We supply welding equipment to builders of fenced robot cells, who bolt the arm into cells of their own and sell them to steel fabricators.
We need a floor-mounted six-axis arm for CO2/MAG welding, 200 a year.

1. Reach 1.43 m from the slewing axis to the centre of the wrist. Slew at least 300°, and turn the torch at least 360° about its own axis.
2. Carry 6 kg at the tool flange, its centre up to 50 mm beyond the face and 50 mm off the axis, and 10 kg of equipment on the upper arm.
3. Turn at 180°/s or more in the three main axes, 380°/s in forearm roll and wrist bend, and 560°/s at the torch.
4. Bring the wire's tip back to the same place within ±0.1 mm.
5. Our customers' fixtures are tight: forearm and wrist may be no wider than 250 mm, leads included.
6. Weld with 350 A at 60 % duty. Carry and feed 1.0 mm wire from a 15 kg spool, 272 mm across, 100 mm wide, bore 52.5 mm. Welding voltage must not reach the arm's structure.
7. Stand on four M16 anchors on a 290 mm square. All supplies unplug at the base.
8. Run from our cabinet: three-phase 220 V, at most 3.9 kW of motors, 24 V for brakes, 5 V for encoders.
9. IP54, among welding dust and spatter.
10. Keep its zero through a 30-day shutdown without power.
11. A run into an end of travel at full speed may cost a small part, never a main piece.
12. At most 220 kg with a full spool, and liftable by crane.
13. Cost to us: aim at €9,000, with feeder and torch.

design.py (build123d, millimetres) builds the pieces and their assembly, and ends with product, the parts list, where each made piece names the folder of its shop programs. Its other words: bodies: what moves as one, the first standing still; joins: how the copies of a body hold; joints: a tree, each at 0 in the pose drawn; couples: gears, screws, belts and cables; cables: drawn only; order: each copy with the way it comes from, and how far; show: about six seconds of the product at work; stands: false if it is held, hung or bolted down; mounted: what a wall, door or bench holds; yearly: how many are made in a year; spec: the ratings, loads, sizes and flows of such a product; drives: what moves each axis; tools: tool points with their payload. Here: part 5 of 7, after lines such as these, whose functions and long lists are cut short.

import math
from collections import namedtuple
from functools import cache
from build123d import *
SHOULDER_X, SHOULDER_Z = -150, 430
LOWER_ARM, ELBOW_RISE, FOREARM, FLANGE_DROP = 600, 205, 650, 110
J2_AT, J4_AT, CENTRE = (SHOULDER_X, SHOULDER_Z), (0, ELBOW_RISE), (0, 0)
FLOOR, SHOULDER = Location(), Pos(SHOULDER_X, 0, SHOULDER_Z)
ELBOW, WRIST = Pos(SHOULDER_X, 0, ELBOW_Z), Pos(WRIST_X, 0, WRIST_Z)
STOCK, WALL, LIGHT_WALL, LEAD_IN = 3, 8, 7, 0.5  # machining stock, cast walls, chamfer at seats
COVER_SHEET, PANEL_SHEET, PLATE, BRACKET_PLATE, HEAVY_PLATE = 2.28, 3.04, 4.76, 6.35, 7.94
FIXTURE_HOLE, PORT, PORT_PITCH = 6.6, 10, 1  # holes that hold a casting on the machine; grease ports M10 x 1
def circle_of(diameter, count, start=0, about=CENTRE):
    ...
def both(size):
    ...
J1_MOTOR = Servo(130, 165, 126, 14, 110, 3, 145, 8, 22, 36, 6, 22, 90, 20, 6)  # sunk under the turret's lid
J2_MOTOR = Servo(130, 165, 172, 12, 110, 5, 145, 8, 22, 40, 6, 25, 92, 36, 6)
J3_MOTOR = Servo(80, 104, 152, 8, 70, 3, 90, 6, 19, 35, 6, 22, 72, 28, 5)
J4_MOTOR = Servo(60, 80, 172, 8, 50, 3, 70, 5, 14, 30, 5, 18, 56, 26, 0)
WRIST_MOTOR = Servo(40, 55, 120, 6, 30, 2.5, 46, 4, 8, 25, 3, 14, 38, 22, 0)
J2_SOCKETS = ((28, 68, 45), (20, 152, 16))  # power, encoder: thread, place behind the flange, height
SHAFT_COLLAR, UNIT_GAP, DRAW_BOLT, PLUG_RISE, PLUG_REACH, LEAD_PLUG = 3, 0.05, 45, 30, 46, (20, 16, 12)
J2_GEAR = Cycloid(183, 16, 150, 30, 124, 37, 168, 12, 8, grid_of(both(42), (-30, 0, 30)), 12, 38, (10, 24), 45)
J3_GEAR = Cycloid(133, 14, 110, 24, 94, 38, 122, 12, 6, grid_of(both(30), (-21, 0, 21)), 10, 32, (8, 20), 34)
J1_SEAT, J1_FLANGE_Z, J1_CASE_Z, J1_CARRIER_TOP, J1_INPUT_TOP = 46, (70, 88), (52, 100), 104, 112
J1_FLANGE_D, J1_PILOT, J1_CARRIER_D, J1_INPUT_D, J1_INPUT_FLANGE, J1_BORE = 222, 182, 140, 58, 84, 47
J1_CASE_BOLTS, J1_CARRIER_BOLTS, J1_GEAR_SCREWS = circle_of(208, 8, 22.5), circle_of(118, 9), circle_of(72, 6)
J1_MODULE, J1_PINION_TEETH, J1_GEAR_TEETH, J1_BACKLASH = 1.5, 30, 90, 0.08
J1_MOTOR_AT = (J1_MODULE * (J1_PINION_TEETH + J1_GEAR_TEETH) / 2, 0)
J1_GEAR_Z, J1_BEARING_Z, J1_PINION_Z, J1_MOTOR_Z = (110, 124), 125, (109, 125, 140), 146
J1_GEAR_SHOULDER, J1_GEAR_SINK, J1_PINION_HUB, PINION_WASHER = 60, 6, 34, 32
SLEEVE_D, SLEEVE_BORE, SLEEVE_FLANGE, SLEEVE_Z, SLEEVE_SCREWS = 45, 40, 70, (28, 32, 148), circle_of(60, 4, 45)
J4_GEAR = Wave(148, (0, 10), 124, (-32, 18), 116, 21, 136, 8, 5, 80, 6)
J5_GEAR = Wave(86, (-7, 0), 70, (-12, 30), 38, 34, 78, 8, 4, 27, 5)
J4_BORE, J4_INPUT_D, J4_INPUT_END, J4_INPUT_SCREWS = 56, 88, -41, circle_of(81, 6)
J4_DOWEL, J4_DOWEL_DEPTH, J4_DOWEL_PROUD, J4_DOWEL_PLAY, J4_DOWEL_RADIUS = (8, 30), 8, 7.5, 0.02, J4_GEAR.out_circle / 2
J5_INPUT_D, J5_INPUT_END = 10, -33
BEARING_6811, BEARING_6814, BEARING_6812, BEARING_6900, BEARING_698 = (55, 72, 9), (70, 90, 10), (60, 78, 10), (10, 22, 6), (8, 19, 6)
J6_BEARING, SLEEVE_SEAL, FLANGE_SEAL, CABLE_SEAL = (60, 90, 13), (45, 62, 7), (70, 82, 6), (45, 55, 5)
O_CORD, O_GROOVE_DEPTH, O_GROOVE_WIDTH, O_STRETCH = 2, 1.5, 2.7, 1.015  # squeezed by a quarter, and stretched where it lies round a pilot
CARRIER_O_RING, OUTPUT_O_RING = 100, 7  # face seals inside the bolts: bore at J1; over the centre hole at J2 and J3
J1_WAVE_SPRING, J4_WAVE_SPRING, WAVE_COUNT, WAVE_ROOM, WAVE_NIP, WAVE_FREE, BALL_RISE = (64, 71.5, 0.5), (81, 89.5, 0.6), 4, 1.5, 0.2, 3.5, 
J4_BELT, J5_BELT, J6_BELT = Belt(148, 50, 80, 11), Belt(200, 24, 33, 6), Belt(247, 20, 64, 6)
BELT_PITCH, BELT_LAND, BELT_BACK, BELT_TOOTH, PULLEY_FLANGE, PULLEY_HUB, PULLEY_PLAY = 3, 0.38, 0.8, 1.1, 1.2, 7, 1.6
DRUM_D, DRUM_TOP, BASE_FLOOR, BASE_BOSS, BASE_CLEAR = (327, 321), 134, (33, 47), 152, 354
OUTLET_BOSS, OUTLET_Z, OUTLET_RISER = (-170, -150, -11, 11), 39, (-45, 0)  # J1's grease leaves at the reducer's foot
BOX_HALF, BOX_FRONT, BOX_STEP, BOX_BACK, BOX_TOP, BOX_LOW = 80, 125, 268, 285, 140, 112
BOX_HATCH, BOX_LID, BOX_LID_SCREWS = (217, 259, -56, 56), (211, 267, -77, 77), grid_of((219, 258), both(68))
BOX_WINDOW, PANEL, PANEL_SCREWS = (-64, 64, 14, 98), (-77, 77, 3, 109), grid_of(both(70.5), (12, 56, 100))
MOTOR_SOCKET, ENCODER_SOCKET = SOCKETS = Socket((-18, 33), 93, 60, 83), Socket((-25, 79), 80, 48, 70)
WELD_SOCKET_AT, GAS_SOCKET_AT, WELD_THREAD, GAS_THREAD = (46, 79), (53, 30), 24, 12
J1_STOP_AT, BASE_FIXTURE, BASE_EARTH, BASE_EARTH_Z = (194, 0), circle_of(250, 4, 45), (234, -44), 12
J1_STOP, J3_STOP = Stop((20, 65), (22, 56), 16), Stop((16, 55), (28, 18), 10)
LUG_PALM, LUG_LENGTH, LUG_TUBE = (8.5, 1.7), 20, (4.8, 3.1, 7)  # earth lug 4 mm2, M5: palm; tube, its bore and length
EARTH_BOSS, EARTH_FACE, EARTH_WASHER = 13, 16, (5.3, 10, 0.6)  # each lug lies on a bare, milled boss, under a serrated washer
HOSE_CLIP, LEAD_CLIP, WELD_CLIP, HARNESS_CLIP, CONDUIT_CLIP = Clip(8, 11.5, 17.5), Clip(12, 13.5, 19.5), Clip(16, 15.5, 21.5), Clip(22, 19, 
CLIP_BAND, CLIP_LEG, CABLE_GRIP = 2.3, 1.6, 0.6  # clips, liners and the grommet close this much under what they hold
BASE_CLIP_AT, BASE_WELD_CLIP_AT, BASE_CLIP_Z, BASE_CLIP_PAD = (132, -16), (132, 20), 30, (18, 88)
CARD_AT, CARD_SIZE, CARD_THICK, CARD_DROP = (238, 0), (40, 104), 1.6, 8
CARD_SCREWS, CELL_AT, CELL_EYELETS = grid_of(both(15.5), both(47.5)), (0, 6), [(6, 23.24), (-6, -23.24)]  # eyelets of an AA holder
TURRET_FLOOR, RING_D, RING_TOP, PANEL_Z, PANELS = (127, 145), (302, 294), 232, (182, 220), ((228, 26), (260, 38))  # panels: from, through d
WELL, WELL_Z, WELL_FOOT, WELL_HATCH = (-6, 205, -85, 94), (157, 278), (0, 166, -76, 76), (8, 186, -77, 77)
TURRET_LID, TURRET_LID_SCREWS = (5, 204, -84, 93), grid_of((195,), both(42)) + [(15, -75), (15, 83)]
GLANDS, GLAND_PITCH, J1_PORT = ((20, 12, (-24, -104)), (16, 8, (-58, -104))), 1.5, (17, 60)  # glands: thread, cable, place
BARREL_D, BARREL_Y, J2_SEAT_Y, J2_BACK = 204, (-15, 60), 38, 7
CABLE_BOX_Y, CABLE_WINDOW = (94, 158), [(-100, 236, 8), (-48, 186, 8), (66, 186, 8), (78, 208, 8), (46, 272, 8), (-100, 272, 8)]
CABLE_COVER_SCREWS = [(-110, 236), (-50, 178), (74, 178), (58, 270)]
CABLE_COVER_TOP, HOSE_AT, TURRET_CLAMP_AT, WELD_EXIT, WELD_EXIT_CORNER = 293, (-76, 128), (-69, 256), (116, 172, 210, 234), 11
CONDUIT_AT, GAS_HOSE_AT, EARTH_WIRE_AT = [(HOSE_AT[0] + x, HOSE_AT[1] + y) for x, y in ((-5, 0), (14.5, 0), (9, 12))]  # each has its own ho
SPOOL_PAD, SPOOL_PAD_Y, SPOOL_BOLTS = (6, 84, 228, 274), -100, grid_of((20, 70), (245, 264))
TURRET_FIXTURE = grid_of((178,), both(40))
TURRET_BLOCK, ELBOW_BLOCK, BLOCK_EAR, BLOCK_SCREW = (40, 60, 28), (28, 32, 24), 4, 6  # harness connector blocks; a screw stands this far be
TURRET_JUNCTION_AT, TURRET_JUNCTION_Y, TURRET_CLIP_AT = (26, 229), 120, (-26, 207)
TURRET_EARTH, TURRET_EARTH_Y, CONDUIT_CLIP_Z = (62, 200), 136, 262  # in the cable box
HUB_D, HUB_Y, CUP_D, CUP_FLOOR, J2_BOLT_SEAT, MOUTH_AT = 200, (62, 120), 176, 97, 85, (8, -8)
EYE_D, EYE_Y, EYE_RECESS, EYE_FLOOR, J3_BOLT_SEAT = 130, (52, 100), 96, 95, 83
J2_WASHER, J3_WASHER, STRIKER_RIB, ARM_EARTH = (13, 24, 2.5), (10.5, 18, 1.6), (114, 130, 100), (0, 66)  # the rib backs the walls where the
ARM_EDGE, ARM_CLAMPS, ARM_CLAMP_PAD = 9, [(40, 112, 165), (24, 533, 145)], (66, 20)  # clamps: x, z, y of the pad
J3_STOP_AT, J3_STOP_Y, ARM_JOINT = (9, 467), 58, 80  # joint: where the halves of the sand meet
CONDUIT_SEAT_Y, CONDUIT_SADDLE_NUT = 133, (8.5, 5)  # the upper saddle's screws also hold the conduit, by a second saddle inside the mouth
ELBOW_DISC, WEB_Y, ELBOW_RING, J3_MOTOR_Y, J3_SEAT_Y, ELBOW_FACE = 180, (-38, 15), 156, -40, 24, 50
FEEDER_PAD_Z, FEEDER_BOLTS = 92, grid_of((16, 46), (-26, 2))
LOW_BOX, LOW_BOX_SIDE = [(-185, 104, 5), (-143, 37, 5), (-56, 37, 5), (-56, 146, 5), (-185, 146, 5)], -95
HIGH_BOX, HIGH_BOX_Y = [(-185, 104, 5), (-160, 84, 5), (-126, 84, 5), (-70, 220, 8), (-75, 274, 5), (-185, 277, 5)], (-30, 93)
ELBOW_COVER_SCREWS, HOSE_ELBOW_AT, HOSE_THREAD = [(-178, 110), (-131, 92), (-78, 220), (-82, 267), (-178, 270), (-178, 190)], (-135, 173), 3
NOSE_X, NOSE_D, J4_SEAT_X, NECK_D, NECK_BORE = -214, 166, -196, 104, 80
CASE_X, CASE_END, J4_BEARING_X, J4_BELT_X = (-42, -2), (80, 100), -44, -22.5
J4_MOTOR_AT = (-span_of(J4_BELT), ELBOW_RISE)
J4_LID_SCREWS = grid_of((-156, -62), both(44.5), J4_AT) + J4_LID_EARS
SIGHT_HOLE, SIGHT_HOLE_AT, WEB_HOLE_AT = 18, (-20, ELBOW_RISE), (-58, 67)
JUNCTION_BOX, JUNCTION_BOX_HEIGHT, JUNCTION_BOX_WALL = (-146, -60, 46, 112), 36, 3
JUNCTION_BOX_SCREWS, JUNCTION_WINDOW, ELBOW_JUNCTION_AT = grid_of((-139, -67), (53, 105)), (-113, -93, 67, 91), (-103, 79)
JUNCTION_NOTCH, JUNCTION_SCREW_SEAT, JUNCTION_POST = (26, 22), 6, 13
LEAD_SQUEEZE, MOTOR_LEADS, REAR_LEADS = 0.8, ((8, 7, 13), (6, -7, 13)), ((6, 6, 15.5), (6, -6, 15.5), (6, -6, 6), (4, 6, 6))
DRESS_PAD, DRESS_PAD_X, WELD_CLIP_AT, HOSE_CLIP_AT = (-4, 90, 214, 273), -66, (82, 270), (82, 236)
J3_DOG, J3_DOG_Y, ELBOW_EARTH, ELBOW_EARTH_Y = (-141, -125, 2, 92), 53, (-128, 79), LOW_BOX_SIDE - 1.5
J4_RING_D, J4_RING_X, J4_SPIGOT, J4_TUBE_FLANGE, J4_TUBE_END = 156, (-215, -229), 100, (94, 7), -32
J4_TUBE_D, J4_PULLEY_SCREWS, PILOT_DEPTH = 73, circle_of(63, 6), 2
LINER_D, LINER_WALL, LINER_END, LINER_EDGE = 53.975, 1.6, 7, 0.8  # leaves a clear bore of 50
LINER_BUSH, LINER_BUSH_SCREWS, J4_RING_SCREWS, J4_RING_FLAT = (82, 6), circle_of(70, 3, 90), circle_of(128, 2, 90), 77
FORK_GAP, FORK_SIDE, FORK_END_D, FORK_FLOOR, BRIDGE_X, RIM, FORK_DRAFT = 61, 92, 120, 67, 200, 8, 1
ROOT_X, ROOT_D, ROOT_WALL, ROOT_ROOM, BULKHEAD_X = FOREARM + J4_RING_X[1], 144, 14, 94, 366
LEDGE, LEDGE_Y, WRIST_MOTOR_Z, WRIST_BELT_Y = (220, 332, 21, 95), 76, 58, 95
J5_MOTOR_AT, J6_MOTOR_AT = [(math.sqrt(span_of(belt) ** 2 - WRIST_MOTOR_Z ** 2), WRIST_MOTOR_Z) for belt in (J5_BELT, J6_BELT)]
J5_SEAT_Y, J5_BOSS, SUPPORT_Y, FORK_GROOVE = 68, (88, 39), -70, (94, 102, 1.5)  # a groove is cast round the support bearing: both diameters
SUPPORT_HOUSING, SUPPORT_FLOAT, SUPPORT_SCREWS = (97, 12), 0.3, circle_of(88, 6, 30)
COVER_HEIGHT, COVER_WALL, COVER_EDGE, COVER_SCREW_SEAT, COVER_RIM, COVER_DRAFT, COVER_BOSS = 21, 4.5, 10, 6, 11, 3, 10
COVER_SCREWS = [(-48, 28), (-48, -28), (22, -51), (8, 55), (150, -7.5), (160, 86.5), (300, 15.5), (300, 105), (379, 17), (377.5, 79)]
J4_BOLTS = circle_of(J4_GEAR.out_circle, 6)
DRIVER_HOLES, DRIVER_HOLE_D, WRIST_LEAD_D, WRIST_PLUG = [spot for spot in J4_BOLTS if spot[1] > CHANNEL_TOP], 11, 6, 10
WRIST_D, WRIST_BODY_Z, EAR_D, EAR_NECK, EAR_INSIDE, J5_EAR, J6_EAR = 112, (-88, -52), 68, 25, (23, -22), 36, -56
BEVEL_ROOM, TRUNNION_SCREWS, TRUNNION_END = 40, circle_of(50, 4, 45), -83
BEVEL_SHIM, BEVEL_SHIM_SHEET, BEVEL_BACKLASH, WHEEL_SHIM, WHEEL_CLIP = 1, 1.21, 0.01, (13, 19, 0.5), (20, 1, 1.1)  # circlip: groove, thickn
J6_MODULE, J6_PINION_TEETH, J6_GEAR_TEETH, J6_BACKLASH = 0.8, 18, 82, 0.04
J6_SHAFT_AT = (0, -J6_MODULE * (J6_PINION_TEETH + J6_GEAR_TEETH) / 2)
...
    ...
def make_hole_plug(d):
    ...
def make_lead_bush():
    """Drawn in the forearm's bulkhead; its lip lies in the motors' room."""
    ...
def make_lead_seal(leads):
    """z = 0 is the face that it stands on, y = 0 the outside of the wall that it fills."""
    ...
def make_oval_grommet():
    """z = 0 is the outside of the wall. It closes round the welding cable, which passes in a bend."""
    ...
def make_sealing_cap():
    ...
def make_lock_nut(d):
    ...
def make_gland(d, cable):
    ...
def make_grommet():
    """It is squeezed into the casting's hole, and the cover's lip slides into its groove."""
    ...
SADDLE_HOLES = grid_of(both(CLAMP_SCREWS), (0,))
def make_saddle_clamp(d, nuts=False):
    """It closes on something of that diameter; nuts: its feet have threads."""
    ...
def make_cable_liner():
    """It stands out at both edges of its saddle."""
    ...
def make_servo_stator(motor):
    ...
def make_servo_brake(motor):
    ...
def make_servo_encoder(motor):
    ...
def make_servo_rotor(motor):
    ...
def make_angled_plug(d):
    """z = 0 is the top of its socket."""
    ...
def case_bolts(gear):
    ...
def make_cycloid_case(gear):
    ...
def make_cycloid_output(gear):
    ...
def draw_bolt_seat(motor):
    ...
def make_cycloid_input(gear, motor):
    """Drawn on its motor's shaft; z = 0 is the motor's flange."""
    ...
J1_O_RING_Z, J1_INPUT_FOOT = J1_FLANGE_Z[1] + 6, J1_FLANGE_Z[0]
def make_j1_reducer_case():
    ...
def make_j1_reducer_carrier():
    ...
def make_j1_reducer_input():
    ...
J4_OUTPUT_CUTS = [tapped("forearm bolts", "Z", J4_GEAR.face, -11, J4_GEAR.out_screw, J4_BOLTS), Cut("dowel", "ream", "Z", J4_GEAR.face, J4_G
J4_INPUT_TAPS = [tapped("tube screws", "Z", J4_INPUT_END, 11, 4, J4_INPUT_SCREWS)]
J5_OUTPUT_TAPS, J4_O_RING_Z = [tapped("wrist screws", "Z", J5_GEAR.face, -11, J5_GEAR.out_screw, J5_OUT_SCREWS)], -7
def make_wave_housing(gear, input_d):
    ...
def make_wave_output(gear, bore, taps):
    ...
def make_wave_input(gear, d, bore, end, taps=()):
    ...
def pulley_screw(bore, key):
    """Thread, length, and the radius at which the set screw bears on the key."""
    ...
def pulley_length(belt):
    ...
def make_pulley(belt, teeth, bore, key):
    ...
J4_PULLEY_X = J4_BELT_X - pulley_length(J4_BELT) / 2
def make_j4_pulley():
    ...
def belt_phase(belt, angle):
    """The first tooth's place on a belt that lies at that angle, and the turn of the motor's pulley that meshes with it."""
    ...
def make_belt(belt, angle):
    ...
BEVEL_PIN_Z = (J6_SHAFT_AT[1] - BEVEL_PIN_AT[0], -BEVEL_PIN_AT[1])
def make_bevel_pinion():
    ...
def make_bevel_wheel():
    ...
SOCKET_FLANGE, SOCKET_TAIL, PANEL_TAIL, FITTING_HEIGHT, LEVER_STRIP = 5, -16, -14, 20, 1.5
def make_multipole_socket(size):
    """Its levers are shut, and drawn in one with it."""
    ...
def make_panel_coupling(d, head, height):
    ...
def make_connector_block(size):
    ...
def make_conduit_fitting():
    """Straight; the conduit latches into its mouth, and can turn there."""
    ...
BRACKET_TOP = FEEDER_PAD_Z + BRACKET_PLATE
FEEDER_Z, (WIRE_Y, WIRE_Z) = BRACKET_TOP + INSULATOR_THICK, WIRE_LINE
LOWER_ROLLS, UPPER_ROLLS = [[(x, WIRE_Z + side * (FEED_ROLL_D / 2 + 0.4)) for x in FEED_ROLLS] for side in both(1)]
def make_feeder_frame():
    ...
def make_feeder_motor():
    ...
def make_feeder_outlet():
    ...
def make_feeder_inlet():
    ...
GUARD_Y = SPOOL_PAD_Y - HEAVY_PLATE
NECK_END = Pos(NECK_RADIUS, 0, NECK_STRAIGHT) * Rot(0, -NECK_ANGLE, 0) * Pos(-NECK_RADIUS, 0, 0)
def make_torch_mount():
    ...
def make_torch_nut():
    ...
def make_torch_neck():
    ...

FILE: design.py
def make_tip_holder():
    """Brass collar, gas diffuser and contact tip in one."""
    with BuildPart() as holder:
        spin(broken([(4, 0), (11, 0, 2), (11, -16), (5, -16), (5, -44), (3, -46), (3, 2 - NOZZLE_LENGTH, 2), (0.6, 2 - NOZZLE_LENGTH), (0.6, -30), (4, -26)]))
        hollow("Y", *both(6), 2.5, [(0, -22)])
    return holder.part


def make_gas_nozzle():
    return turned([(5, -16), (10.5, -16), (10.5, 24 - NOZZLE_LENGTH), (8, -NOZZLE_LENGTH), (6.5, -NOZZLE_LENGTH), (8.5, 24 - NOZZLE_LENGTH), (8.5, -19), (5, -19)])


# ================================================================ places
def places(frame, axis, along, spots, sign=1):
    return [frame * facing(axis, along, spot, sign) for spot in spots]


def sheet_on(frame, axis, along, spot=CENTRE):
    return frame * level(axis, along).location * Pos(*spot)


def motor_bolts(place, motor):
    return places(place, "Z", -motor.flange, circle_of(motor.circle, 4, 45), -1)


def pulley_screw_in(place, bore, key):
    _, length, start = pulley_screw(bore, key)
    return [place * facing("X", start + length, (0, -PULLEY_HUB / 2))]


def clip_screw(place, clip):
    return place * Pos(clip.screw, 0, CLIP_LEG)


def in_face(place, z=0, into=-1):
    """Where the O-ring of a face's groove lies."""
    return place * Pos(0, 0, z + into * O_GROOVE_DEPTH / 2)


J1_TURN, J4_MOTOR_X, PULLEY_Y = 180 / J1_PINION_TEETH, CASE_X[0] - BRACKET_PLATE, WRIST_BELT_Y - pulley_length(J5_BELT) / 2
J5_BELT_ANGLE, J6_BELT_ANGLE = [side * math.degrees(math.atan2(z, x)) for side, (x, z) in ((-1, J5_MOTOR_AT), (1, J6_MOTOR_AT))]
J4_TURN, J5_TURN, J6_TURN = [belt_phase(belt, angle)[1] for belt, angle in ((J4_BELT, 180), (J5_BELT, J5_BELT_ANGLE), (J6_BELT, J6_BELT_ANGLE))]
J1_SERVO, J1_ROTOR = [facing("Z", J1_MOTOR_Z, J1_MOTOR_AT, -1, turn) for turn in (90, -J1_TURN)]
J2_SERVO, J2_UNIT = facing("Y", BARREL_Y[0], J2_AT, 1, 180), facing("Y", J2_SEAT_Y, J2_AT)
J3_SERVO, J3_UNIT = ELBOW * facing("Y", J3_MOTOR_Y, turn=90), ELBOW * facing("Y", J3_SEAT_Y)
J4_SERVO, J4_ROTOR = [ELBOW * facing("X", J4_MOTOR_X, J4_MOTOR_AT, 1, turn) for turn in (180, J4_TURN)]
J5_SERVO, J5_ROTOR = [WRIST * facing("Y", LEDGE_Y, J5_MOTOR_AT, 1, turn) for turn in (0, J5_TURN)]
J6_SERVO, J6_ROTOR = [WRIST * facing("Y", -LEDGE_Y, J6_MOTOR_AT, -1, turn) for turn in (0, J6_TURN)]
J4_UNIT, J5_UNIT, J6_SIDE = ELBOW * facing("X", J4_SEAT_X, J4_AT, -1), WRIST * facing("Y", J5_SEAT_Y, sign=-1), WRIST * facing("Y", 0, sign=-1)
J4_DRIVER, J5_DRIVER, J6_DRIVER = J4_ROTOR * Pos(0, 0, J4_PULLEY_X - J4_MOTOR_X), J5_ROTOR * Pos(0, 0, PULLEY_Y - LEDGE_Y), J6_ROTOR * Pos(0, 0, PULLEY_Y - LEDGE_Y)
J5_DRIVEN, J6_DRIVEN = WRIST * facing("Y", PULLEY_Y), WRIST * facing("Y", -PULLEY_Y, sign=-1)
PINION_SHAFT, BEVEL_WHEEL, BEVEL_PINION = WRIST * facing("Z", 0, J6_SHAFT_AT, 1, -90), WRIST * facing("Z", 0, J6_SHAFT_AT, -1, 90), WRIST * facing("Y", J6_SHAFT_AT[1], sign=-1)
J2_PLUGS = [Pos(SHOULDER_X, BARREL_Y[0] - back, SHOULDER_Z + J2_MOTOR.frame / 2 + height) for _, back, height in J2_SOCKETS]
PANEL_FACE, COVER_FACE, ELBOW_COVER_FACE = BOX_BACK + PLATE, CABLE_BOX_Y[1] + COVER_SHEET, HIGH_BOX_Y[1] + COVER_SHEET
CARD_POSTS, SPOOL = about(CARD_SCREWS, CARD_AT), facing("Y", GUARD_Y, SPOOL_AT, -1)
GUIDE = sheet_on(FLOOR, "Y", SPOOL_PAD_Y + BRACKET_PLATE) * GUIDE_FLAT
COUPLING = GUIDE * facing("X", GUIDE_FACE, GUIDE_EYE)
TORCH = WRIST * Pos(0, 0, -FLANGE_DROP - ADAPTER_THICK)
NOZZLE = TORCH * NECK_END * Pos(0, 0, -NECK_TAIL)
J1_STOP_FOOT, J3_STOP_FOOT = Pos(*J1_STOP_AT, BOX_TOP), SHOULDER * facing("Y", J3_STOP_Y, J3_STOP_AT, -1)
EARTH_LUGS = [Pos(*BASE_EARTH, BASE_EARTH_Z), facing("Y", TURRET_EARTH_Y, TURRET_EARTH, 1, -90), ELBOW * facing("Y", ELBOW_EARTH_Y, ELBOW_EARTH, -1, 90), SHOULDER * facing("Y", ARM_EARTH_Y, ARM_EARTH, 1, 90)]
EARTH_HEADS = [lug * Pos(0, 0, LUG_PALM[1] + EARTH_WASHER[2]) for lug in EARTH_LUGS]
ARM_DOWELS = [place * Pos(0, gear.dowel_radius, gear.face - gear.dowel[1] / 2) for place, gear in ((J2_UNIT, J2_GEAR), (J3_UNIT, J3_GEAR))]
SPLIT_TURN = math.degrees(0.9 * J6_BACKLASH / (J6_MODULE * J6_GEAR_TEETH / 2))  # each half of the split gear lies against one flank of the pinion
FAST_HALF, LOOSE_HALF = [WRIST * Rot(0, 0, turn) for turn in both(SPLIT_TURN)]
GEAR_PINS = [FAST_HALF * Pos(*SPRING_EYES[0], SPRING_Z - 0.1), LOOSE_HALF * Pos(*SPRING_EYES[1], SPLIT_GEAR_Z[0] + 0.1 + SPRING_PIN[1])]
LEAD_SEALS = [ELBOW * Plane((x, LOW_BOX_SIDE, z), across, (0, -1, 0)).location for x, z, across in (
    (ELBOW_JUNCTION_AT[0], JUNCTION_BOX[2], (-1, 0, 0)), (ELBOW_JUNCTION_AT[0], JUNCTION_BOX[3], (1, 0, 0)), (JUNCTION_BOX[1], ELBOW_JUNCTION_AT[1], (0, 0, -1)))]
SPRING_PINS = [gear * facing("X", pin[1] / 2, (0, z)) for gear, pin, z in zip((BEVEL_PINION, BEVEL_WHEEL), BEVEL_PINS, BEVEL_PIN_Z)]
LID_FACE, CLIP_AT = CASE_X[1] + COVER_SHEET, (J4_LID_SCREWS[2][0] - LEAD_CLIP.screw, J4_LID_SCREWS[2][1])
LEAD_CLIPS = [ELBOW * facing("X", LID_FACE, CLIP_AT), ELBOW * HARNESS_SEAT]
HARNESS_CLIPS = [facing("Z", BASE_CLIP_Z, BASE_CLIP_AT, -1, 90), facing("Y", TURRET_JUNCTION_Y, TURRET_CLIP_AT, 1, -90)]
WELD_CLIPS = [facing("Z", BASE_CLIP_Z, BASE_WELD_CLIP_AT, -1, -90), ELBOW * facing("X", DRESS_PAD_X, WELD_CLIP_AT, 1, -90)]
HOSE_HOLD, CONDUIT_HOLD = ELBOW * facing("X", DRESS_PAD_X, HOSE_CLIP_AT, 1, -90), facing("Y", CONDUIT_CLIP_Y, (CONDUIT_AT[0], CONDUIT_CLIP_Z))
FIXTURE_PLUGS = places(FLOOR, "Z", BASE_FLOOR[1], BASE_FIXTURE) + places(FLOOR, "Z", WELL_Z[0] + WALL, TURRET_FIXTURE)
ROLLS = places(ELBOW, "Y", FEED_PLATE[0], LOWER_ROLLS + UPPER_ROLLS, -1)
CLAMPS = [facing("Y", COVER_FACE, TURRET_CLAMP_AT), *[SHOULDER * facing("Y", y, (x, z)) for x, z, y in ARM_CLAMPS]]
CABLE_LINERS = [clamp * facing("Y", 0, (0, (CABLE_LINER[0] - CABLE_GRIP) / 2)) for clamp in CLAMPS]

GREASE_PLUGS = [facing("X", OUTLET_BOSS[0], (0, OUTLET_Z), -1), facing("Z", TURRET_FLOOR[1], J1_PORT), facing("Y", BARREL_Y[0], J2_PORT, -1), SHOULDER * facing("Y", CUP_FLOOR), SHOULDER * facing("Y", J3_PORT_Y, EYE_AT),
                ELBOW * facing("Y", J3_MOTOR_Y, J3_PORT, -1), *[WRIST * facing("X", side * J6_PORT_X, *J6_PORTS, side) for side in both(1)]]
ORIGINS = {"base": FLOOR, "turret": FLOOR, "lower arm": SHOULDER, "elbow": ELBOW, "forearm": WRIST, "wrist": WRIST, "flange": WRIST}

# Every screwed joint: the body that it moves with, the kind of screw, thread, length and places.
# Cap screws are of class 12.9. The earth screws have serrated washers, and all others go in with medium thread-locker.
# On aluminium they are tightened for 190 MPa at most under head or washer: J2 output 110 N m, J3 output 50 N m, J4 output 8 N m.
CAP, BUTTON, GRUB = "Screw", "Button screw", "Set screw"
FIXINGS = {
    "J1 carrier": ("base", CAP, 10, 30, places(FLOOR, "Z", SLEEVE_Z[1], J1_CARRIER_BOLTS, -1)),
    "sleeve": ("base", CAP, 5, 10, places(FLOOR, "Z", SLEEVE_Z[0], SLEEVE_SCREWS, -1)),
    "connector plate": ("base", CAP, 5, 12, places(FLOOR, "X", PANEL_FACE, PANEL_SCREWS)),
    "sockets": ("base", CAP, 4, 10, places(FLOOR, "X", PANEL_FACE + SOCKET_FLANGE, SOCKET_BOLTS)),
    "box lid": ("base", CAP, 5, 10, places(FLOOR, "Z", BOX_TOP + PANEL_SHEET, BOX_LID_SCREWS)),
    "battery card": ("base", BUTTON, 3, 6, places(FLOOR, "Z", BOX_TOP - CARD_DROP - CARD_THICK, CARD_POSTS, -1)),
    "base clips": ("base", BUTTON, 5, 10, [clip_screw(HARNESS_CLIPS[0], HARNESS_CLIP), clip_screw(WELD_CLIPS[0], WELD_CLIP)]),
    "base earth": ("base", CAP, 5, 10, EARTH_HEADS[:1]),
    "centre gear": ("J1 centre gear", CAP, 5, 12, places(FLOOR, "Z", J1_GEAR_Z[1] - J1_GEAR_SINK, J1_GEAR_SCREWS)),
    "J1 case": ("turret", CAP, 8, 30, places(FLOOR, "Z", J1_FLANGE_Z[0], J1_CASE_BOLTS, -1)),
    "J1 pinion": ("J1 rotor", BUTTON, 6, 16, places(FLOOR, "Z", J1_PINION_Z[0] - PANEL_SHEET, [J1_MOTOR_AT], -1)),
    "J1 motor": ("turret", CAP, 8, 22, motor_bolts(J1_SERVO, J1_MOTOR)),
    "turret block": ("turret", CAP, 5, 12, places(FLOOR, "Y", TURRET_JUNCTION_Y + BLOCK_EAR, TURRET_JUNCTION_SCREWS)),
    "turret earth": ("turret", CAP, 5, 10, EARTH_HEADS[1:2]),
    "turret clip": ("turret", CAP, 5, 10, [clip_screw(HARNESS_CLIPS[1], HARNESS_CLIP)]),
    "conduit clip": ("turret", BUTTON, 6, 12, [clip_screw(CONDUIT_HOLD, CONDUIT_CLIP)]),
    "zero plate": ("turret", BUTTON, 4, 8, places(mark_place(*J1_MARK), "Z", MARK_SHEET, ZERO_PLATE_SCREWS)),
    "turret lid": ("turret", BUTTON, 5, 10, places(FLOOR, "Z", WELL_Z[1] + PANEL_SHEET, TURRET_LID_SCREWS)),
    "cable cover": ("turret", BUTTON, 5, 10, places(FLOOR, "Y", COVER_FACE, CABLE_COVER_SCREWS)),
    "turret clamp": ("turret", CAP, 5, 10, places(CLAMPS[0], "Z", CLAMP_STRIP[1], SADDLE_HOLES)),
    "J2 case": ("turret", CAP, 8, 30, places(J2_UNIT, "Z", J2_GEAR.thick, case_bolts(J2_GEAR))),
    "J2 motor": ("turret", CAP, 8, 25, motor_bolts(J2_SERVO, J2_MOTOR)),
    "J2 input": ("J2 rotor", CAP, J2_MOTOR.end_thread, DRAW_BOLT, [J2_SERVO * Pos(0, 0, draw_bolt_seat(J2_MOTOR))]),
    "J2 output": ("lower arm", CAP, 12, 30, places(SHOULDER, "Y", J2_BOLT_SEAT + J2_WASHER[2], J2_GEAR.rows)),
    "arm earth": ("lower arm", CAP, 5, 10, EARTH_HEADS[3:]),
    "J3 output": ("lower arm", CAP, 10, 40, places(SHOULDER, "Y", J3_BOLT_SEAT + J3_WASHER[2], J3_ARM_BOLTS)),
    "lower clamp": ("lower arm", CAP, 5, 10, places(CLAMPS[1], "Z", CLAMP_STRIP[1], SADDLE_HOLES)),
    "upper clamps": ("lower arm", CAP, 5, 20, places(CLAMPS[2], "Z", CLAMP_STRIP[1], SADDLE_HOLES)),
    "J3 case": ("elbow", CAP, 6, 25, places(J3_UNIT, "Z", J3_GEAR.thick, case_bolts(J3_GEAR))),
    "J3 motor": ("elbow", CAP, 6, 20, motor_bolts(J3_SERVO, J3_MOTOR)),
    "J3 input": ("J3 rotor", CAP, J3_MOTOR.end_thread, DRAW_BOLT, [J3_SERVO * Pos(0, 0, draw_bolt_seat(J3_MOTOR))]),
    "J4 unit": ("elbow", CAP, 5, 20, places(J4_UNIT, "Z", J4_GEAR.flange_z[1], case_bolts(J4_GEAR))),
    "J4 tube": ("J4 tube", CAP, 4, 16, places(ELBOW, "X", J4_TUBE_SEAT, about(J4_INPUT_SCREWS, J4_AT))),
    "J4 pulley": ("J4 tube", CAP, 3, 25, places(ELBOW, "X", J4_PULLEY_X + pulley_length(J4_BELT), about(J4_PULLEY_SCREWS, J4_AT))),
    "J4 motor": ("elbow", CAP, 5, 14, motor_bolts(J4_SERVO, J4_MOTOR)),
    "J4 motor pulley": ("J4 rotor", GRUB, 4, 5, pulley_screw_in(J4_DRIVER, J4_MOTOR.shaft, J4_MOTOR.key)),
    "J4 plate": ("elbow", CAP, 5, 14, places(ELBOW, "X", J4_MOTOR_X, J4_PLATE_BOLTS, -1)),
    "J4 lid": ("elbow", BUTTON, 4, 10, places(ELBOW, "X", LID_FACE, J4_LID_SCREWS[:2] + J4_LID_SCREWS[3:])),
    "lead clip": ("elbow", BUTTON, 4, 10, places(ELBOW, "X", LID_FACE + CLIP_LEG, J4_LID_SCREWS[2:3])),
    "liner bush": ("elbow", CAP, 3, 8, places(ELBOW, "X", LID_FACE + LINER_BUSH[1], about(LINER_BUSH_SCREWS, J4_AT))),
    "elbow cover": ("elbow", BUTTON, 4, 10, places(ELBOW, "Y", ELBOW_COVER_FACE, ELBOW_COVER_SCREWS)),
    "elbow clip": ("elbow", CAP, 5, 10, [clip_screw(LEAD_CLIPS[1], LEAD_CLIP)]),
    "dress clips": ("elbow", BUTTON, 5, 10, [clip_screw(WELD_CLIPS[1], WELD_CLIP), clip_screw(HOSE_HOLD, HOSE_CLIP)]),
    "elbow block": ("elbow", CAP, 5, 12, places(ELBOW, "Y", LOW_BOX_SIDE - BLOCK_EAR, ELBOW_JUNCTION_SCREWS, -1)),
    "elbow earth": ("elbow", CAP, 5, 10, EARTH_HEADS[2:3]),
    "junction cover": ("elbow", CAP, 4, 12, places(ELBOW, "Y", LOW_BOX_SIDE - JUNCTION_SCREW_SEAT, JUNCTION_BOX_SCREWS, -1)),
    "J4 ring": ("forearm", CAP, 4, 20, places(ELBOW, "X", J4_RING_X[0] - HEAD_SINK, about(J4_RING_SCREWS, J4_AT))),
    "support": ("forearm", CAP, 4, 20, places(J6_SIDE, "Z", SUPPORT_END, SUPPORT_SCREWS)),
    "J4 output": ("forearm", CAP, 6, 35, places(WRIST, "X", ROOT_X - ROOT_WALL, J4_BOLTS, -1)),
    "J5 unit": ("forearm", CAP, 4, 16, places(J5_UNIT, "Z", J5_GEAR.flange_z[0], case_bolts(J5_GEAR), -1)),
    "J5 motor": ("forearm", CAP, 4, 10, motor_bolts(J5_SERVO, WRIST_MOTOR)),
    "J6 motor": ("forearm", CAP, 4, 10, motor_bolts(J6_SERVO, WRIST_MOTOR)),
    "J5 plate": ("forearm", CAP, 4, 12, places(WRIST, "Y", LEDGE_Y + PLATE, J5_PLATE_BOLTS)),
    "J6 plate": ("forearm", CAP, 4, 12, places(WRIST, "Y", -LEDGE_Y - PLATE, J6_PLATE_BOLTS, -1)),
    "J5 motor pulley": ("J5 rotor", GRUB, 3, 4, pulley_screw_in(J5_DRIVER, WRIST_MOTOR.shaft, WRIST_MOTOR.key)),
    "J6 motor pulley": ("J6 rotor", GRUB, 3, 4, pulley_screw_in(J6_DRIVER, WRIST_MOTOR.shaft, WRIST_MOTOR.key)),
    "J5 pulley": ("J5 input", GRUB, 3, 4, pulley_screw_in(J5_DRIVEN, J5_INPUT_D, WRIST_MOTOR.key)),
    "J6 pulley": ("cross shaft", GRUB, 3, 4, pulley_screw_in(J6_DRIVEN, BEARING_6900[0], CROSS_KEY[0])),
    "J5 cover": ("forearm", CAP, 4, 12, places(WRIST, "Y", FORK_SIDE + COVER_SCREW_SEAT, COVER_SCREWS)),
    "J6 cover": ("forearm", CAP, 4, 12, places(WRIST, "Y", -FORK_SIDE - COVER_SCREW_SEAT, COVER_SCREWS, -1)),
    "J5 output": ("wrist", CAP, 5, 20, places(WRIST, "Y", EAR_INSIDE[0], J5_OUT_SCREWS, -1)),
    "trunnion": ("wrist", CAP, 4, 35, places(WRIST, "Y", TRUNNION_END, TRUNNION_SCREWS, -1)),
    "J6 ring": ("wrist", CAP, 4, 20, places(WRIST, "Z", J6_RING_SEAT, J6_RING_SCREWS, -1)),
    "J6 gear shaft": ("flange", GRUB, 3, LOCK_SCREW, places(FAST_HALF, "Z", J6_SHAFT_END + 0.5, LOCK_AT, -1)),
    "tool flange": ("flange", CAP, 4, 20, places(WRIST, "Z", HEAD_SINK - FLANGE_DROP, FLANGE_SCREWS, -1)),
    "adapter": ("flange", CAP, 4, 16, places(TORCH, "Z", ADAPTER_SINK, TOOL_SCREWS, -1)),
    "torch": ("flange", CAP, 4, 16, places(TORCH, "Z", -8, MOUNT_SCREWS, -1)),
    "feeder bracket": ("elbow", CAP, 8, 20, places(ELBOW, "Z", BRACKET_TOP, FEEDER_BOLTS)),
    "insulator": ("elbow", CAP, 5, 16, places(ELBOW, "Z", FEEDER_PAD_Z, INSULATOR_SCREWS, -1)),
    "gas valve": ("elbow", CAP, 6, 14, places(ELBOW, "Z", FEEDER_PAD_Z, about(VALVE_SCREWS, GAS_VALVE_AT), -1)),
    "feeder motor": ("elbow", CAP, 5, 20, places(ELBOW, "Y", FEED_PLATE[0], FEEDER_MOTOR_SCREWS, -1)),
    "feeder": ("elbow", CAP, 5, 16, places(ELBOW, "Z", FEEDER_Z + FEEDER_FOOT, FEEDER_SCREWS)),
    "spool bracket": ("turret", CAP, 8, 20, places(FLOOR, "Y", GUARD_Y, SPOOL_BOLTS, -1)),
    "spool hub": ("turret", CAP, 6, 16, places(FLOOR, "Y", SPOOL_PAD_Y, about(HUB_SCREWS, SPOOL_AT))),
    "guard": ("turret", BUTTON, 5, 10, places(FLOOR, "Y", GUARD_Y - GUARD_SHEET, about(GUARD_SCREWS, SPOOL_AT), -1)),
    "guide arm": ("turret", CAP, 6, 14, places(FLOOR, "Y", SPOOL_PAD_Y + BRACKET_PLATE, GUIDE_BOLTS))}


def screws(kind, d, length):
    return [place * make_screw(kind, d, length) for _, *size, spots in FIXINGS.values() if size == [kind, d, length] for place in spots]


def screws_of(joint):
    """The copies that make one screwed joint."""
    _, kind, d, length, spots = FIXINGS[joint]
    before = sum(len(fixing[4]) for fixing in list(FIXINGS.values())[:list(FIXINGS).index(joint)] if fixing[1:4] == (kind, d, length))
    return [f"{kind} M{d}x{length}-{before + k + 1}" for k in range(len(spots))]


if __name__ == "__main__":
    assembly = Compound(children=[
        FLOOR * make_base(),  # Base-1
        FLOOR * make_cable_sleeve(),  # Cable sleeve-1
        FLOOR * make_sleeve_liner(),  # Sleeve liner-1
        *[place * make_hole_plug(FIXTURE_HOLE) for place in FIXTURE_PLUGS],  # Fixture plug
        sheet_on(FLOOR, "X", BOX_BACK) * make_connector_plate(),  # Connector plate-1
        facing("X", PANEL_FACE, MOTOR_SOCKET.at) * make_multipole_socket(MOTOR_SOCKET),  # Multipole socket-1
        facing("X", PANEL_FACE, ENCODER_SOCKET.at) * make_multipole_socket(ENCODER_SOCKET),  # Encoder socket-1
        facing("X", PANEL_FACE, WELD_SOCKET_AT) * make_panel_coupling(WELD_THREAD, 32, 16),  # Welding socket-1
        facing("X", BOX_BACK, WELD_SOCKET_AT, -1) * make_lock_nut(WELD_THREAD),  # Lock nut M24-1
        facing("X", PANEL_FACE, GAS_SOCKET_AT) * make_panel_coupling(GAS_THREAD, 20, 22),  # Gas coupling-1
        facing("X", BOX_BACK, GAS_SOCKET_AT, -1) * make_lock_nut(GAS_THREAD),  # Lock nut M12-1
        *[place * make_earth_lug() for place in EARTH_LUGS],  # Earth lug
        *[place * Pos(0, 0, LUG_PALM[1]) * make_ring(*EARTH_WASHER) for place in EARTH_LUGS],  # Serrated washer
        *[place * make_p_clip(HARNESS_CLIP) for place in HARNESS_CLIPS],  # Harness clip
        *[place * make_p_clip(WELD_CLIP) for place in WELD_CLIPS],  # Welding cable clip
        HOSE_HOLD * make_p_clip(HOSE_CLIP),  # Hose clip-1
        CONDUIT_HOLD * make_p_clip(CONDUIT_CLIP),  # Conduit clip-1
        Pos(0, 0, BOX_TOP) * make_box_lid(),  # Box lid-1
        *[place * make_standoff() for place in places(FLOOR, "Z", BOX_TOP, CARD_POSTS, -1)],  # Standoff
        facing("Z", BOX_TOP - CARD_DROP, CARD_AT, -1) * make_battery_card(),  # Battery card-1
        FLOOR * make_j1_reducer_carrier(),  # J1 reducer carrier-1
        FLOOR * make_j1_reducer_case(),  # J1 reducer case-1
        FLOOR * make_j1_reducer_input(),  # J1 reducer input-1
        Pos(0, 0, J1_O_RING_Z) * make_o_ring(on_pilot(J1_PILOT)),  # J1 O-ring-1
        in_face(FLOOR, J1_SEAT, 1) * make_o_ring(CARRIER_O_RING),  # J1 carrier O-ring-1
        in_face(FLOOR, SLEEVE_Z[1], 1) * make_o_ring(SLEEVE_D),  # O-ring 45-1
        *[in_face(place) * make_o_ring(J1_MOTOR.pilot + 2) for place in (J1_SERVO, J2_SERVO)],  # Motor O-ring
        FLOOR * make_centre_gear(),  # Centre gear-1
        Pos(0, 0, J1_BEARING_Z) * make_inner_ring(BEARING_6811, balls=True),  # Centre gear bearing inner-1
        Pos(0, 0, J1_BEARING_Z) * make_outer_ring(BEARING_6811, balls=True),  # Centre gear bearing outer-1
        Pos(0, 0, J1_SEAL_Z - WAVE_ROOM) * make_wave_spring(*J1_WAVE_SPRING),  # J1 wave spring-1
        facing("Z", J1_SEAL_Z + SLEEVE_SEAL[2], sign=-1) * make_shaft_seal(SLEEVE_SEAL),  # Sleeve seal-1
        FLOOR * make_turret(),  # Turret-1
        J1_SERVO * make_servo_stator(J1_MOTOR),  # J1 motor stator-1
        J1_SERVO * make_servo_brake(J1_MOTOR),  # J1 motor brake-1
        J1_SERVO * make_servo_encoder(J1_MOTOR),  # J1 motor encoder-1
        J1_ROTOR * make_servo_rotor(J1_MOTOR),  # J1 motor rotor-1
        facing("Z", 0, J1_MOTOR_AT, 1, J1_TURN) * make_j1_pinion(),  # J1 pinion-1
        facing("Z", J1_PINION_Z[0], J1_MOTOR_AT, -1) * make_pinion_washer(),  # Pinion washer-1
        facing("Y", TURRET_JUNCTION_Y, TURRET_JUNCTION_AT) * make_connector_block(TURRET_BLOCK),  # Turret connector block-1
        Pos(0, 0, WELL_Z[1]) * make_turret_lid(),  # Turret lid-1
        Plane((0, COVER_FACE, 0), (0, 0, 1), (0, -1, 0)).location * make_cable_cover(),  # Cable cover-1
        Pos(*HOSE_AT, CABLE_COVER_TOP) * make_grommet(),  # Grommet-1
        facing("Y", WELL[3], (sum(WELD_EXIT[:2]) / 2, sum(WELD_EXIT[2:]) / 2)) * make_oval_grommet(),  # Oval grommet-1
        *[place * make_clinch_nut() for place in places(FLOOR, "Y", CABLE_BOX_Y[1], TURRET_CLAMP_SCREWS, -1)],  # Nut M5
        Pos(*GLANDS[0][2], RING_TOP) * make_gland(*GLANDS[0][:2]),  # Gland M20-1
        Pos(*GLANDS[1][2], RING_TOP) * make_gland(*GLANDS[1][:2]),  # Gland M16-1
        J2_UNIT * make_cycloid_case(J2_GEAR),  # J2 reducer case-1
        J2_UNIT * make_cycloid_output(J2_GEAR),  # J2 reducer output-1
        J2_SERVO * make_cycloid_input(J2_GEAR, J2_MOTOR),  # J2 reducer input-1
        J2_UNIT * Pos(0, 0, -8) * make_o_ring(on_pilot(J2_GEAR.pilot)),  # J2 case O-ring-1
        in_face(J2_UNIT, J2_GEAR.face) * make_o_ring(J2_GEAR.bore + OUTPUT_O_RING),  # O-ring 45-2
        J2_SERVO * make_servo_stator(J2_MOTOR),  # J2 motor stator-1
        J2_SERVO * make_servo_brake(J2_MOTOR),  # J2 motor brake-1
        J2_SERVO * make_servo_encoder(J2_MOTOR),  # J2 motor encoder-1
        J2_SERVO * make_servo_rotor(J2_MOTOR),  # J2 motor rotor-1
        J2_PLUGS[0] * make_angled_plug(J2_SOCKETS[0][0]),  # J2 power plug-1
        J2_PLUGS[1] * make_angled_plug(J2_SOCKETS[1][0]),  # J2 encoder plug-1
        SHOULDER * make_lower_arm(),  # Lower arm-1
        *[place * make_saddle_clamp(CABLE_LINER[0]) for place in CLAMPS],  # Saddle clamp
        *[place * make_cable_liner() for place in CABLE_LINERS],  # Cable liner

        SHOULDER * facing("Y", CONDUIT_SEAT_Y, ARM_CLAMPS[1][:2], -1) * make_saddle_clamp(HOSE_D, True),  # Conduit saddle-1
        *[place * make_ring(*J2_WASHER) for place in places(SHOULDER, "Y", J2_BOLT_SEAT, J2_GEAR.rows)],  # Washer M12
        *[place * make_ring(*J3_WASHER) for place in places(SHOULDER, "Y", J3_BOLT_SEAT, J3_ARM_BOLTS)],  # Washer M10
        ARM_DOWELS[0] * make_dowel(*J2_GEAR.dowel),  # J2 dowel-1
        ARM_DOWELS[1] * make_dowel(*J3_GEAR.dowel),  # J3 dowel-1
        *[place * make_buffer() for place in BUFFER_SEATS],  # Buffer
        J1_STOP_FOOT * Pos(0, 0, -stop_depth(J1_STOP)) * make_dowel(*J1_STOP.pin),  # Stop core-1
        J1_STOP_FOOT * make_stop_tyre(J1_STOP),  # Stop tyre-1
        J3_STOP_FOOT * Pos(0, 0, -stop_depth(J3_STOP)) * make_dowel(*J3_STOP.pin),  # J3 stop core-1
        J3_STOP_FOOT * make_stop_tyre(J3_STOP),  # J3 stop tyre-1
        *[place * make_grease_plug() for place in GREASE_PLUGS],  # Grease plug
        *[ORIGINS[link] * mark_place(*mark) * make_zero_mark() for link, *mark in MARKS],  # Zero mark
        mark_place(*J1_MARK) * make_zero_plate(),  # Zero plate-1
        ELBOW * mark_place(*J4_MARK) * make_zero_block(),  # Zero block-1
        ELBOW * make_elbow_housing(),  # Elbow housing-1
        J3_UNIT * make_cycloid_case(J3_GEAR),  # J3 reducer case-1
        J3_UNIT * make_cycloid_output(J3_GEAR),  # J3 reducer output-1
        J3_SERVO * make_cycloid_input(J3_GEAR, J3_MOTOR),  # J3 reducer input-1
        J3_UNIT * Pos(0, 0, -8) * make_o_ring(on_pilot(J3_GEAR.pilot)),  # J3 case O-ring-1
        in_face(J3_UNIT, J3_GEAR.face) * make_o_ring(J3_GEAR.bore + OUTPUT_O_RING),  # J3 output O-ring-1
        in_face(J3_SERVO) * make_o_ring(J3_MOTOR.pilot + 2),  # J3 motor O-ring-1
        J3_SERVO * make_servo_stator(J3_MOTOR),  # J3 motor stator-1
        J3_SERVO * make_servo_brake(J3_MOTOR),  # J3 motor brake-1
        J3_SERVO * make_servo_encoder(J3_MOTOR),  # J3 motor encoder-1
        J3_SERVO * make_servo_rotor(J3_MOTOR),  # J3 motor rotor-1
        J4_UNIT * make_wave_housing(J4_GEAR, J4_INPUT_D),  # J4 reducer housing-1
        J4_UNIT * make_wave_output(J4_GEAR, J4_BORE, J4_OUTPUT_CUTS),  # J4 reducer output-1
        J4_UNIT * make_wave_input(J4_GEAR, J4_INPUT_D, J4_BORE, J4_INPUT_END, J4_INPUT_TAPS),  # J4 reducer input-1
        J4_UNIT * Pos(0, 0, J4_O_RING_Z) * make_o_ring(on_pilot(J4_GEAR.body)),  # J4 O-ring-1
        J4_UNIT * Pos(0, J4_DOWEL_RADIUS, J4_GEAR.face - J4_DOWEL_PROUD) * make_dowel(*J4_DOWEL),  # J4 dowel-1
        ELBOW * facing("X", 0, J4_AT) * make_j4_drive_tube(),  # J4 drive tube-1
        ELBOW * facing("X", J4_BEARING_X, J4_AT) * make_inner_ring(BEARING_6814, balls=True),  # J4 tube bearing inner-1
        ELBOW * facing("X", J4_BEARING_X, J4_AT) * make_outer_ring(BEARING_6814, balls=True),  # J4 tube bearing outer-1
        ELBOW * facing("X", J4_BEARING_X - WAVE_ROOM, J4_AT) * make_wave_spring(*J4_WAVE_SPRING),  # J4 wave spring-1
        ELBOW * facing("X", J4_PULLEY_X, J4_AT) * make_j4_pulley(),  # J4 pulley-1
        ELBOW * facing("X", J4_BELT_X, J4_AT, 1, 180) * make_belt(J4_BELT, 180),  # J4 belt-1
        J4_DRIVER * make_pulley(J4_BELT, J4_BELT.small, J4_MOTOR.shaft, J4_MOTOR.key),  # J4 motor pulley-1
        sheet_on(ELBOW, "X", J4_MOTOR_X, J4_MOTOR_AT) * make_j4_motor_plate(),  # J4 motor plate-1
        J4_SERVO * make_servo_stator(J4_MOTOR),  # J4 motor stator-1
        J4_SERVO * make_servo_brake(J4_MOTOR),  # J4 motor brake-1
        J4_SERVO * make_servo_encoder(J4_MOTOR),  # J4 motor encoder-1
        J4_ROTOR * make_servo_rotor(J4_MOTOR),  # J4 motor rotor-1
        sheet_on(ELBOW, "X", CASE_X[1]) * make_j4_belt_lid(),  # J4 belt lid-1
        ELBOW * facing("X", CASE_X[1], J4_AT) * make_v_ring(),  # V-ring-1
        ELBOW * facing("X", LID_FACE, J4_AT) * make_liner_bush(),  # Liner bush-1
        *[place * make_p_clip(LEAD_CLIP) for place in LEAD_CLIPS],  # P-clip
        ELBOW * facing("Y", CASE_NEAR, SIGHT_HOLE_AT, -1) * make_hole_plug(SIGHT_HOLE),  # Sight plug-1
        sheet_on(ELBOW, "Y", ELBOW_COVER_FACE) * make_elbow_cover(),  # Elbow cover-1
        ELBOW * facing("Y", ELBOW_COVER_FACE, HOSE_ELBOW_AT) * make_conduit_fitting(),  # Conduit fitting-1
        ELBOW * facing("Y", HIGH_BOX_Y[1], HOSE_ELBOW_AT, -1) * make_lock_nut(HOSE_THREAD),  # Lock nut M32-1
        sheet_on(ELBOW, "Y", LOW_BOX_SIDE, ELBOW_JUNCTION_AT) * make_connector_block(ELBOW_BLOCK),  # Elbow connector block-1
        sheet_on(ELBOW, "Y", LOW_BOX_SIDE) * make_junction_cover(),  # Junction cover-1
        *[place * make_lead_seal(MOTOR_LEADS) for place in LEAD_SEALS[:2]],  # Lead seal
        LEAD_SEALS[2] * make_lead_seal(REAR_LEADS),  # Rear lead seal-1
        ELBOW * facing("X", J4_RING_X[0], J4_AT, -1) * make_j4_ring(),  # J4 ring-1
        ELBOW * facing("X", LINER_END, J4_AT, -1) * make_j4_liner(),  # J4 liner-1
        WRIST * make_forearm(),  # Forearm-1
        *[place * make_hole_plug(DRIVER_HOLE_D) for place in places(WRIST, "X", BRIDGE_X, DRIVER_HOLES, -1)],  # Hole plug
        WRIST * make_lead_bush(),  # Lead bush-1
        *[place * make_servo_stator(WRIST_MOTOR) for place in (J5_SERVO, J6_SERVO)],  # Wrist motor stator
        *[place * make_servo_brake(WRIST_MOTOR) for place in (J5_SERVO, J6_SERVO)],  # Wrist motor brake
        *[place * make_servo_encoder(WRIST_MOTOR) for place in (J5_SERVO, J6_SERVO)],  # Wrist motor encoder
        *[place * make_servo_rotor(WRIST_MOTOR) for place in (J5_ROTOR, J6_ROTOR)],  # Wrist motor rotor
        *[place * make_wrist_motor_plate() for place in (J5_SERVO, J6_SERVO)],  # Wrist motor plate
        J5_DRIVER * make_pulley(J5_BELT, J5_BELT.small, WRIST_MOTOR.shaft, WRIST_MOTOR.key),  # J5 motor pulley-1
        J6_DRIVER * make_pulley(J6_BELT, J6_BELT.small, WRIST_MOTOR.shaft, WRIST_MOTOR.key),  # J6 motor pulley-1
        J5_DRIVEN * make_pulley(J5_BELT, J5_BELT.large, J5_INPUT_D, WRIST_MOTOR.key),  # J5 pulley-1
        J6_DRIVEN * make_pulley(J6_BELT, J6_BELT.large, BEARING_6900[0], CROSS_KEY[0]),  # J6 pulley-1
        WRIST * facing("Y", WRIST_BELT_Y, turn=J5_BELT_ANGLE) * make_belt(J5_BELT, J5_BELT_ANGLE),  # J5 belt-1
        WRIST * facing("Y", -WRIST_BELT_Y, sign=-1, turn=J6_BELT_ANGLE) * make_belt(J6_BELT, J6_BELT_ANGLE),  # J6 belt-1
        WRIST * Pos(0, FORK_SIDE, 0) * make_j5_belt_cover(),  # J5 belt cover-1
        WRIST * Pos(0, -FORK_SIDE, 0) * make_j6_belt_cover(),  # J6 belt cover-1
        J5_UNIT * make_wave_housing(J5_GEAR, J5_INPUT_D),  # J5 reducer housing-1
        J5_UNIT * make_wave_output(J5_GEAR, 0, J5_OUTPUT_TAPS),  # J5 reducer output-1
        J5_UNIT * make_wave_input(J5_GEAR, J5_INPUT_D, 0, J5_INPUT_END),  # J5 reducer input-1
        WRIST * make_wrist_housing(),  # Wrist housing-1
        WRIST * facing("Y", EAR_INSIDE[1], sign=-1) * make_sealing_cap(),  # Sealing cap-1
        J6_SIDE * Pos(0, 0, -J6_EAR) * make_bevel_shim(),  # Bevel shim-1
        J6_SIDE * make_support_housing(),  # Support housing-1
        J6_SIDE * make_trunnion(),  # Trunnion-1
        J6_SIDE * Pos(0, 0, SUPPORT_Z) * make_inner_ring(BEARING_6812),  # Support bearing inner-1
        J6_SIDE * Pos(0, 0, SUPPORT_Z) * make_outer_ring(BEARING_6812),  # Support bearing outer-1
        J6_SIDE * make_cross_shaft(),  # Cross shaft-1
        J6_SIDE * make_parallel_key(),  # Parallel key-1
        *[J6_SIDE * Pos(0, 0, -y) * make_inner_ring(BEARING_6900) for y in CROSS_BEARINGS],  # Cross shaft bearing inner
        *[J6_SIDE * Pos(0, 0, -y) * make_outer_ring(BEARING_6900) for y in CROSS_BEARINGS],  # Cross shaft bearing outer
        BEVEL_PINION * make_bevel_pinion(),  # Bevel pinion-1
        BEVEL_WHEEL * make_bevel_wheel(),  # Bevel wheel-1
        SPRING_PINS[0] * make_spring_pin(*BEVEL_PINS[0]),  # Pinion pin-1
        SPRING_PINS[1] * make_spring_pin(*BEVEL_PINS[1]),  # Wheel pin-1
        PINION_SHAFT * make_j6_pinion_shaft(),  # J6 pinion shaft-1
        PINION_SHAFT * make_bearing_spacer(),  # Bearing spacer-1
        *[PINION_SHAFT * Pos(0, 0, z) * make_inner_ring(BEARING_698) for z in J6_SHAFT_BEARINGS],  # Pinion shaft bearing inner
        *[PINION_SHAFT * Pos(0, 0, z) * make_outer_ring(BEARING_698) for z in J6_SHAFT_BEARINGS],  # Pinion shaft bearing outer
        *[PINION_SHAFT * Pos(0, 0, z) * make_ring(*WHEEL_SHIM) for z in WHEEL_SHIMS_Z],  # Wheel shim
        PINION_SHAFT * Pos(0, 0, WHEEL_CLIP_Z) * make_bore_circlip(),  # Wheel circlip-1
        WRIST * facing("Z", J6_ROOM_TOP + CABLE_SEAL[2], sign=-1) * make_shaft_seal(CABLE_SEAL),  # Gear shaft seal-1
        FAST_HALF * make_j6_gear_shaft(),  # J6 gear shaft-1
        LOOSE_HALF * make_j6_split_gear(),  # J6 split gear-1
        *[place * make_spring_pin(*SPRING_PIN) for place in GEAR_PINS],  # Gear pin
        WRIST * Pos(0, 0, SPLIT_GEAR_Z[0]) * make_gear_spring(),  # Gear spring-1
        WRIST * Pos(0, 0, CLIP_GROOVE[0]) * make_circlip(GEAR_CLIP),  # Gear circlip-1
        WRIST * Pos(0, 0, J6_BEARING_Z) * make_inner_ring(J6_BEARING),  # J6 bearing inner-1
        WRIST * Pos(0, 0, J6_BEARING_Z) * make_outer_ring(J6_BEARING),  # J6 bearing outer-1
        WRIST * make_j6_bearing_ring(),  # J6 bearing ring-1
        WRIST * Pos(0, 0, J6_RING_BOTTOM) * make_shaft_seal(FLANGE_SEAL),  # Flange seal-1
        WRIST * make_tool_flange(),  # Tool flange-1
        *[place * Pos(0, 0, -DOWEL[1] / 2) * make_dowel(*DOWEL) for place in (WRIST * Pos(*TOOL_DOWEL[0], -FLANGE_DROP), TORCH * Pos(*MOUNT_DOWEL[0]))],  # Dowel
        *[place * make_screw_cap() for place in places(TORCH, "Z", 0.3, TOOL_SCREWS)],  # Screw cap
        WRIST * Pos(0, 0, -FLANGE_DROP) * make_torch_adapter(),  # Torch adapter-1
        TORCH * make_torch_mount(),  # Torch mount-1
        TORCH * make_torch_nut(),  # Torch nut-1
        TORCH * make_torch_neck(),  # Torch neck-1
        NOZZLE * make_tip_holder(),  # Tip holder-1
        NOZZLE * make_gas_nozzle(),  # Gas nozzle-1
        ELBOW * Pos(0, 0, FEEDER_PAD_Z) * make_feeder_bracket(),  # Feeder bracket-1
        ELBOW * Pos(0, 0, BRACKET_TOP) * make_feeder_insulator(),  # Feeder insulator-1
        ELBOW * make_feeder_frame(),  # Feeder frame-1
        ELBOW * make_feeder_motor(),  # Feeder motor-1
        ELBOW * make_feeder_outlet(),  # Feeder outlet-1
        ELBOW * make_feeder_inlet(),  # Feeder inlet-1
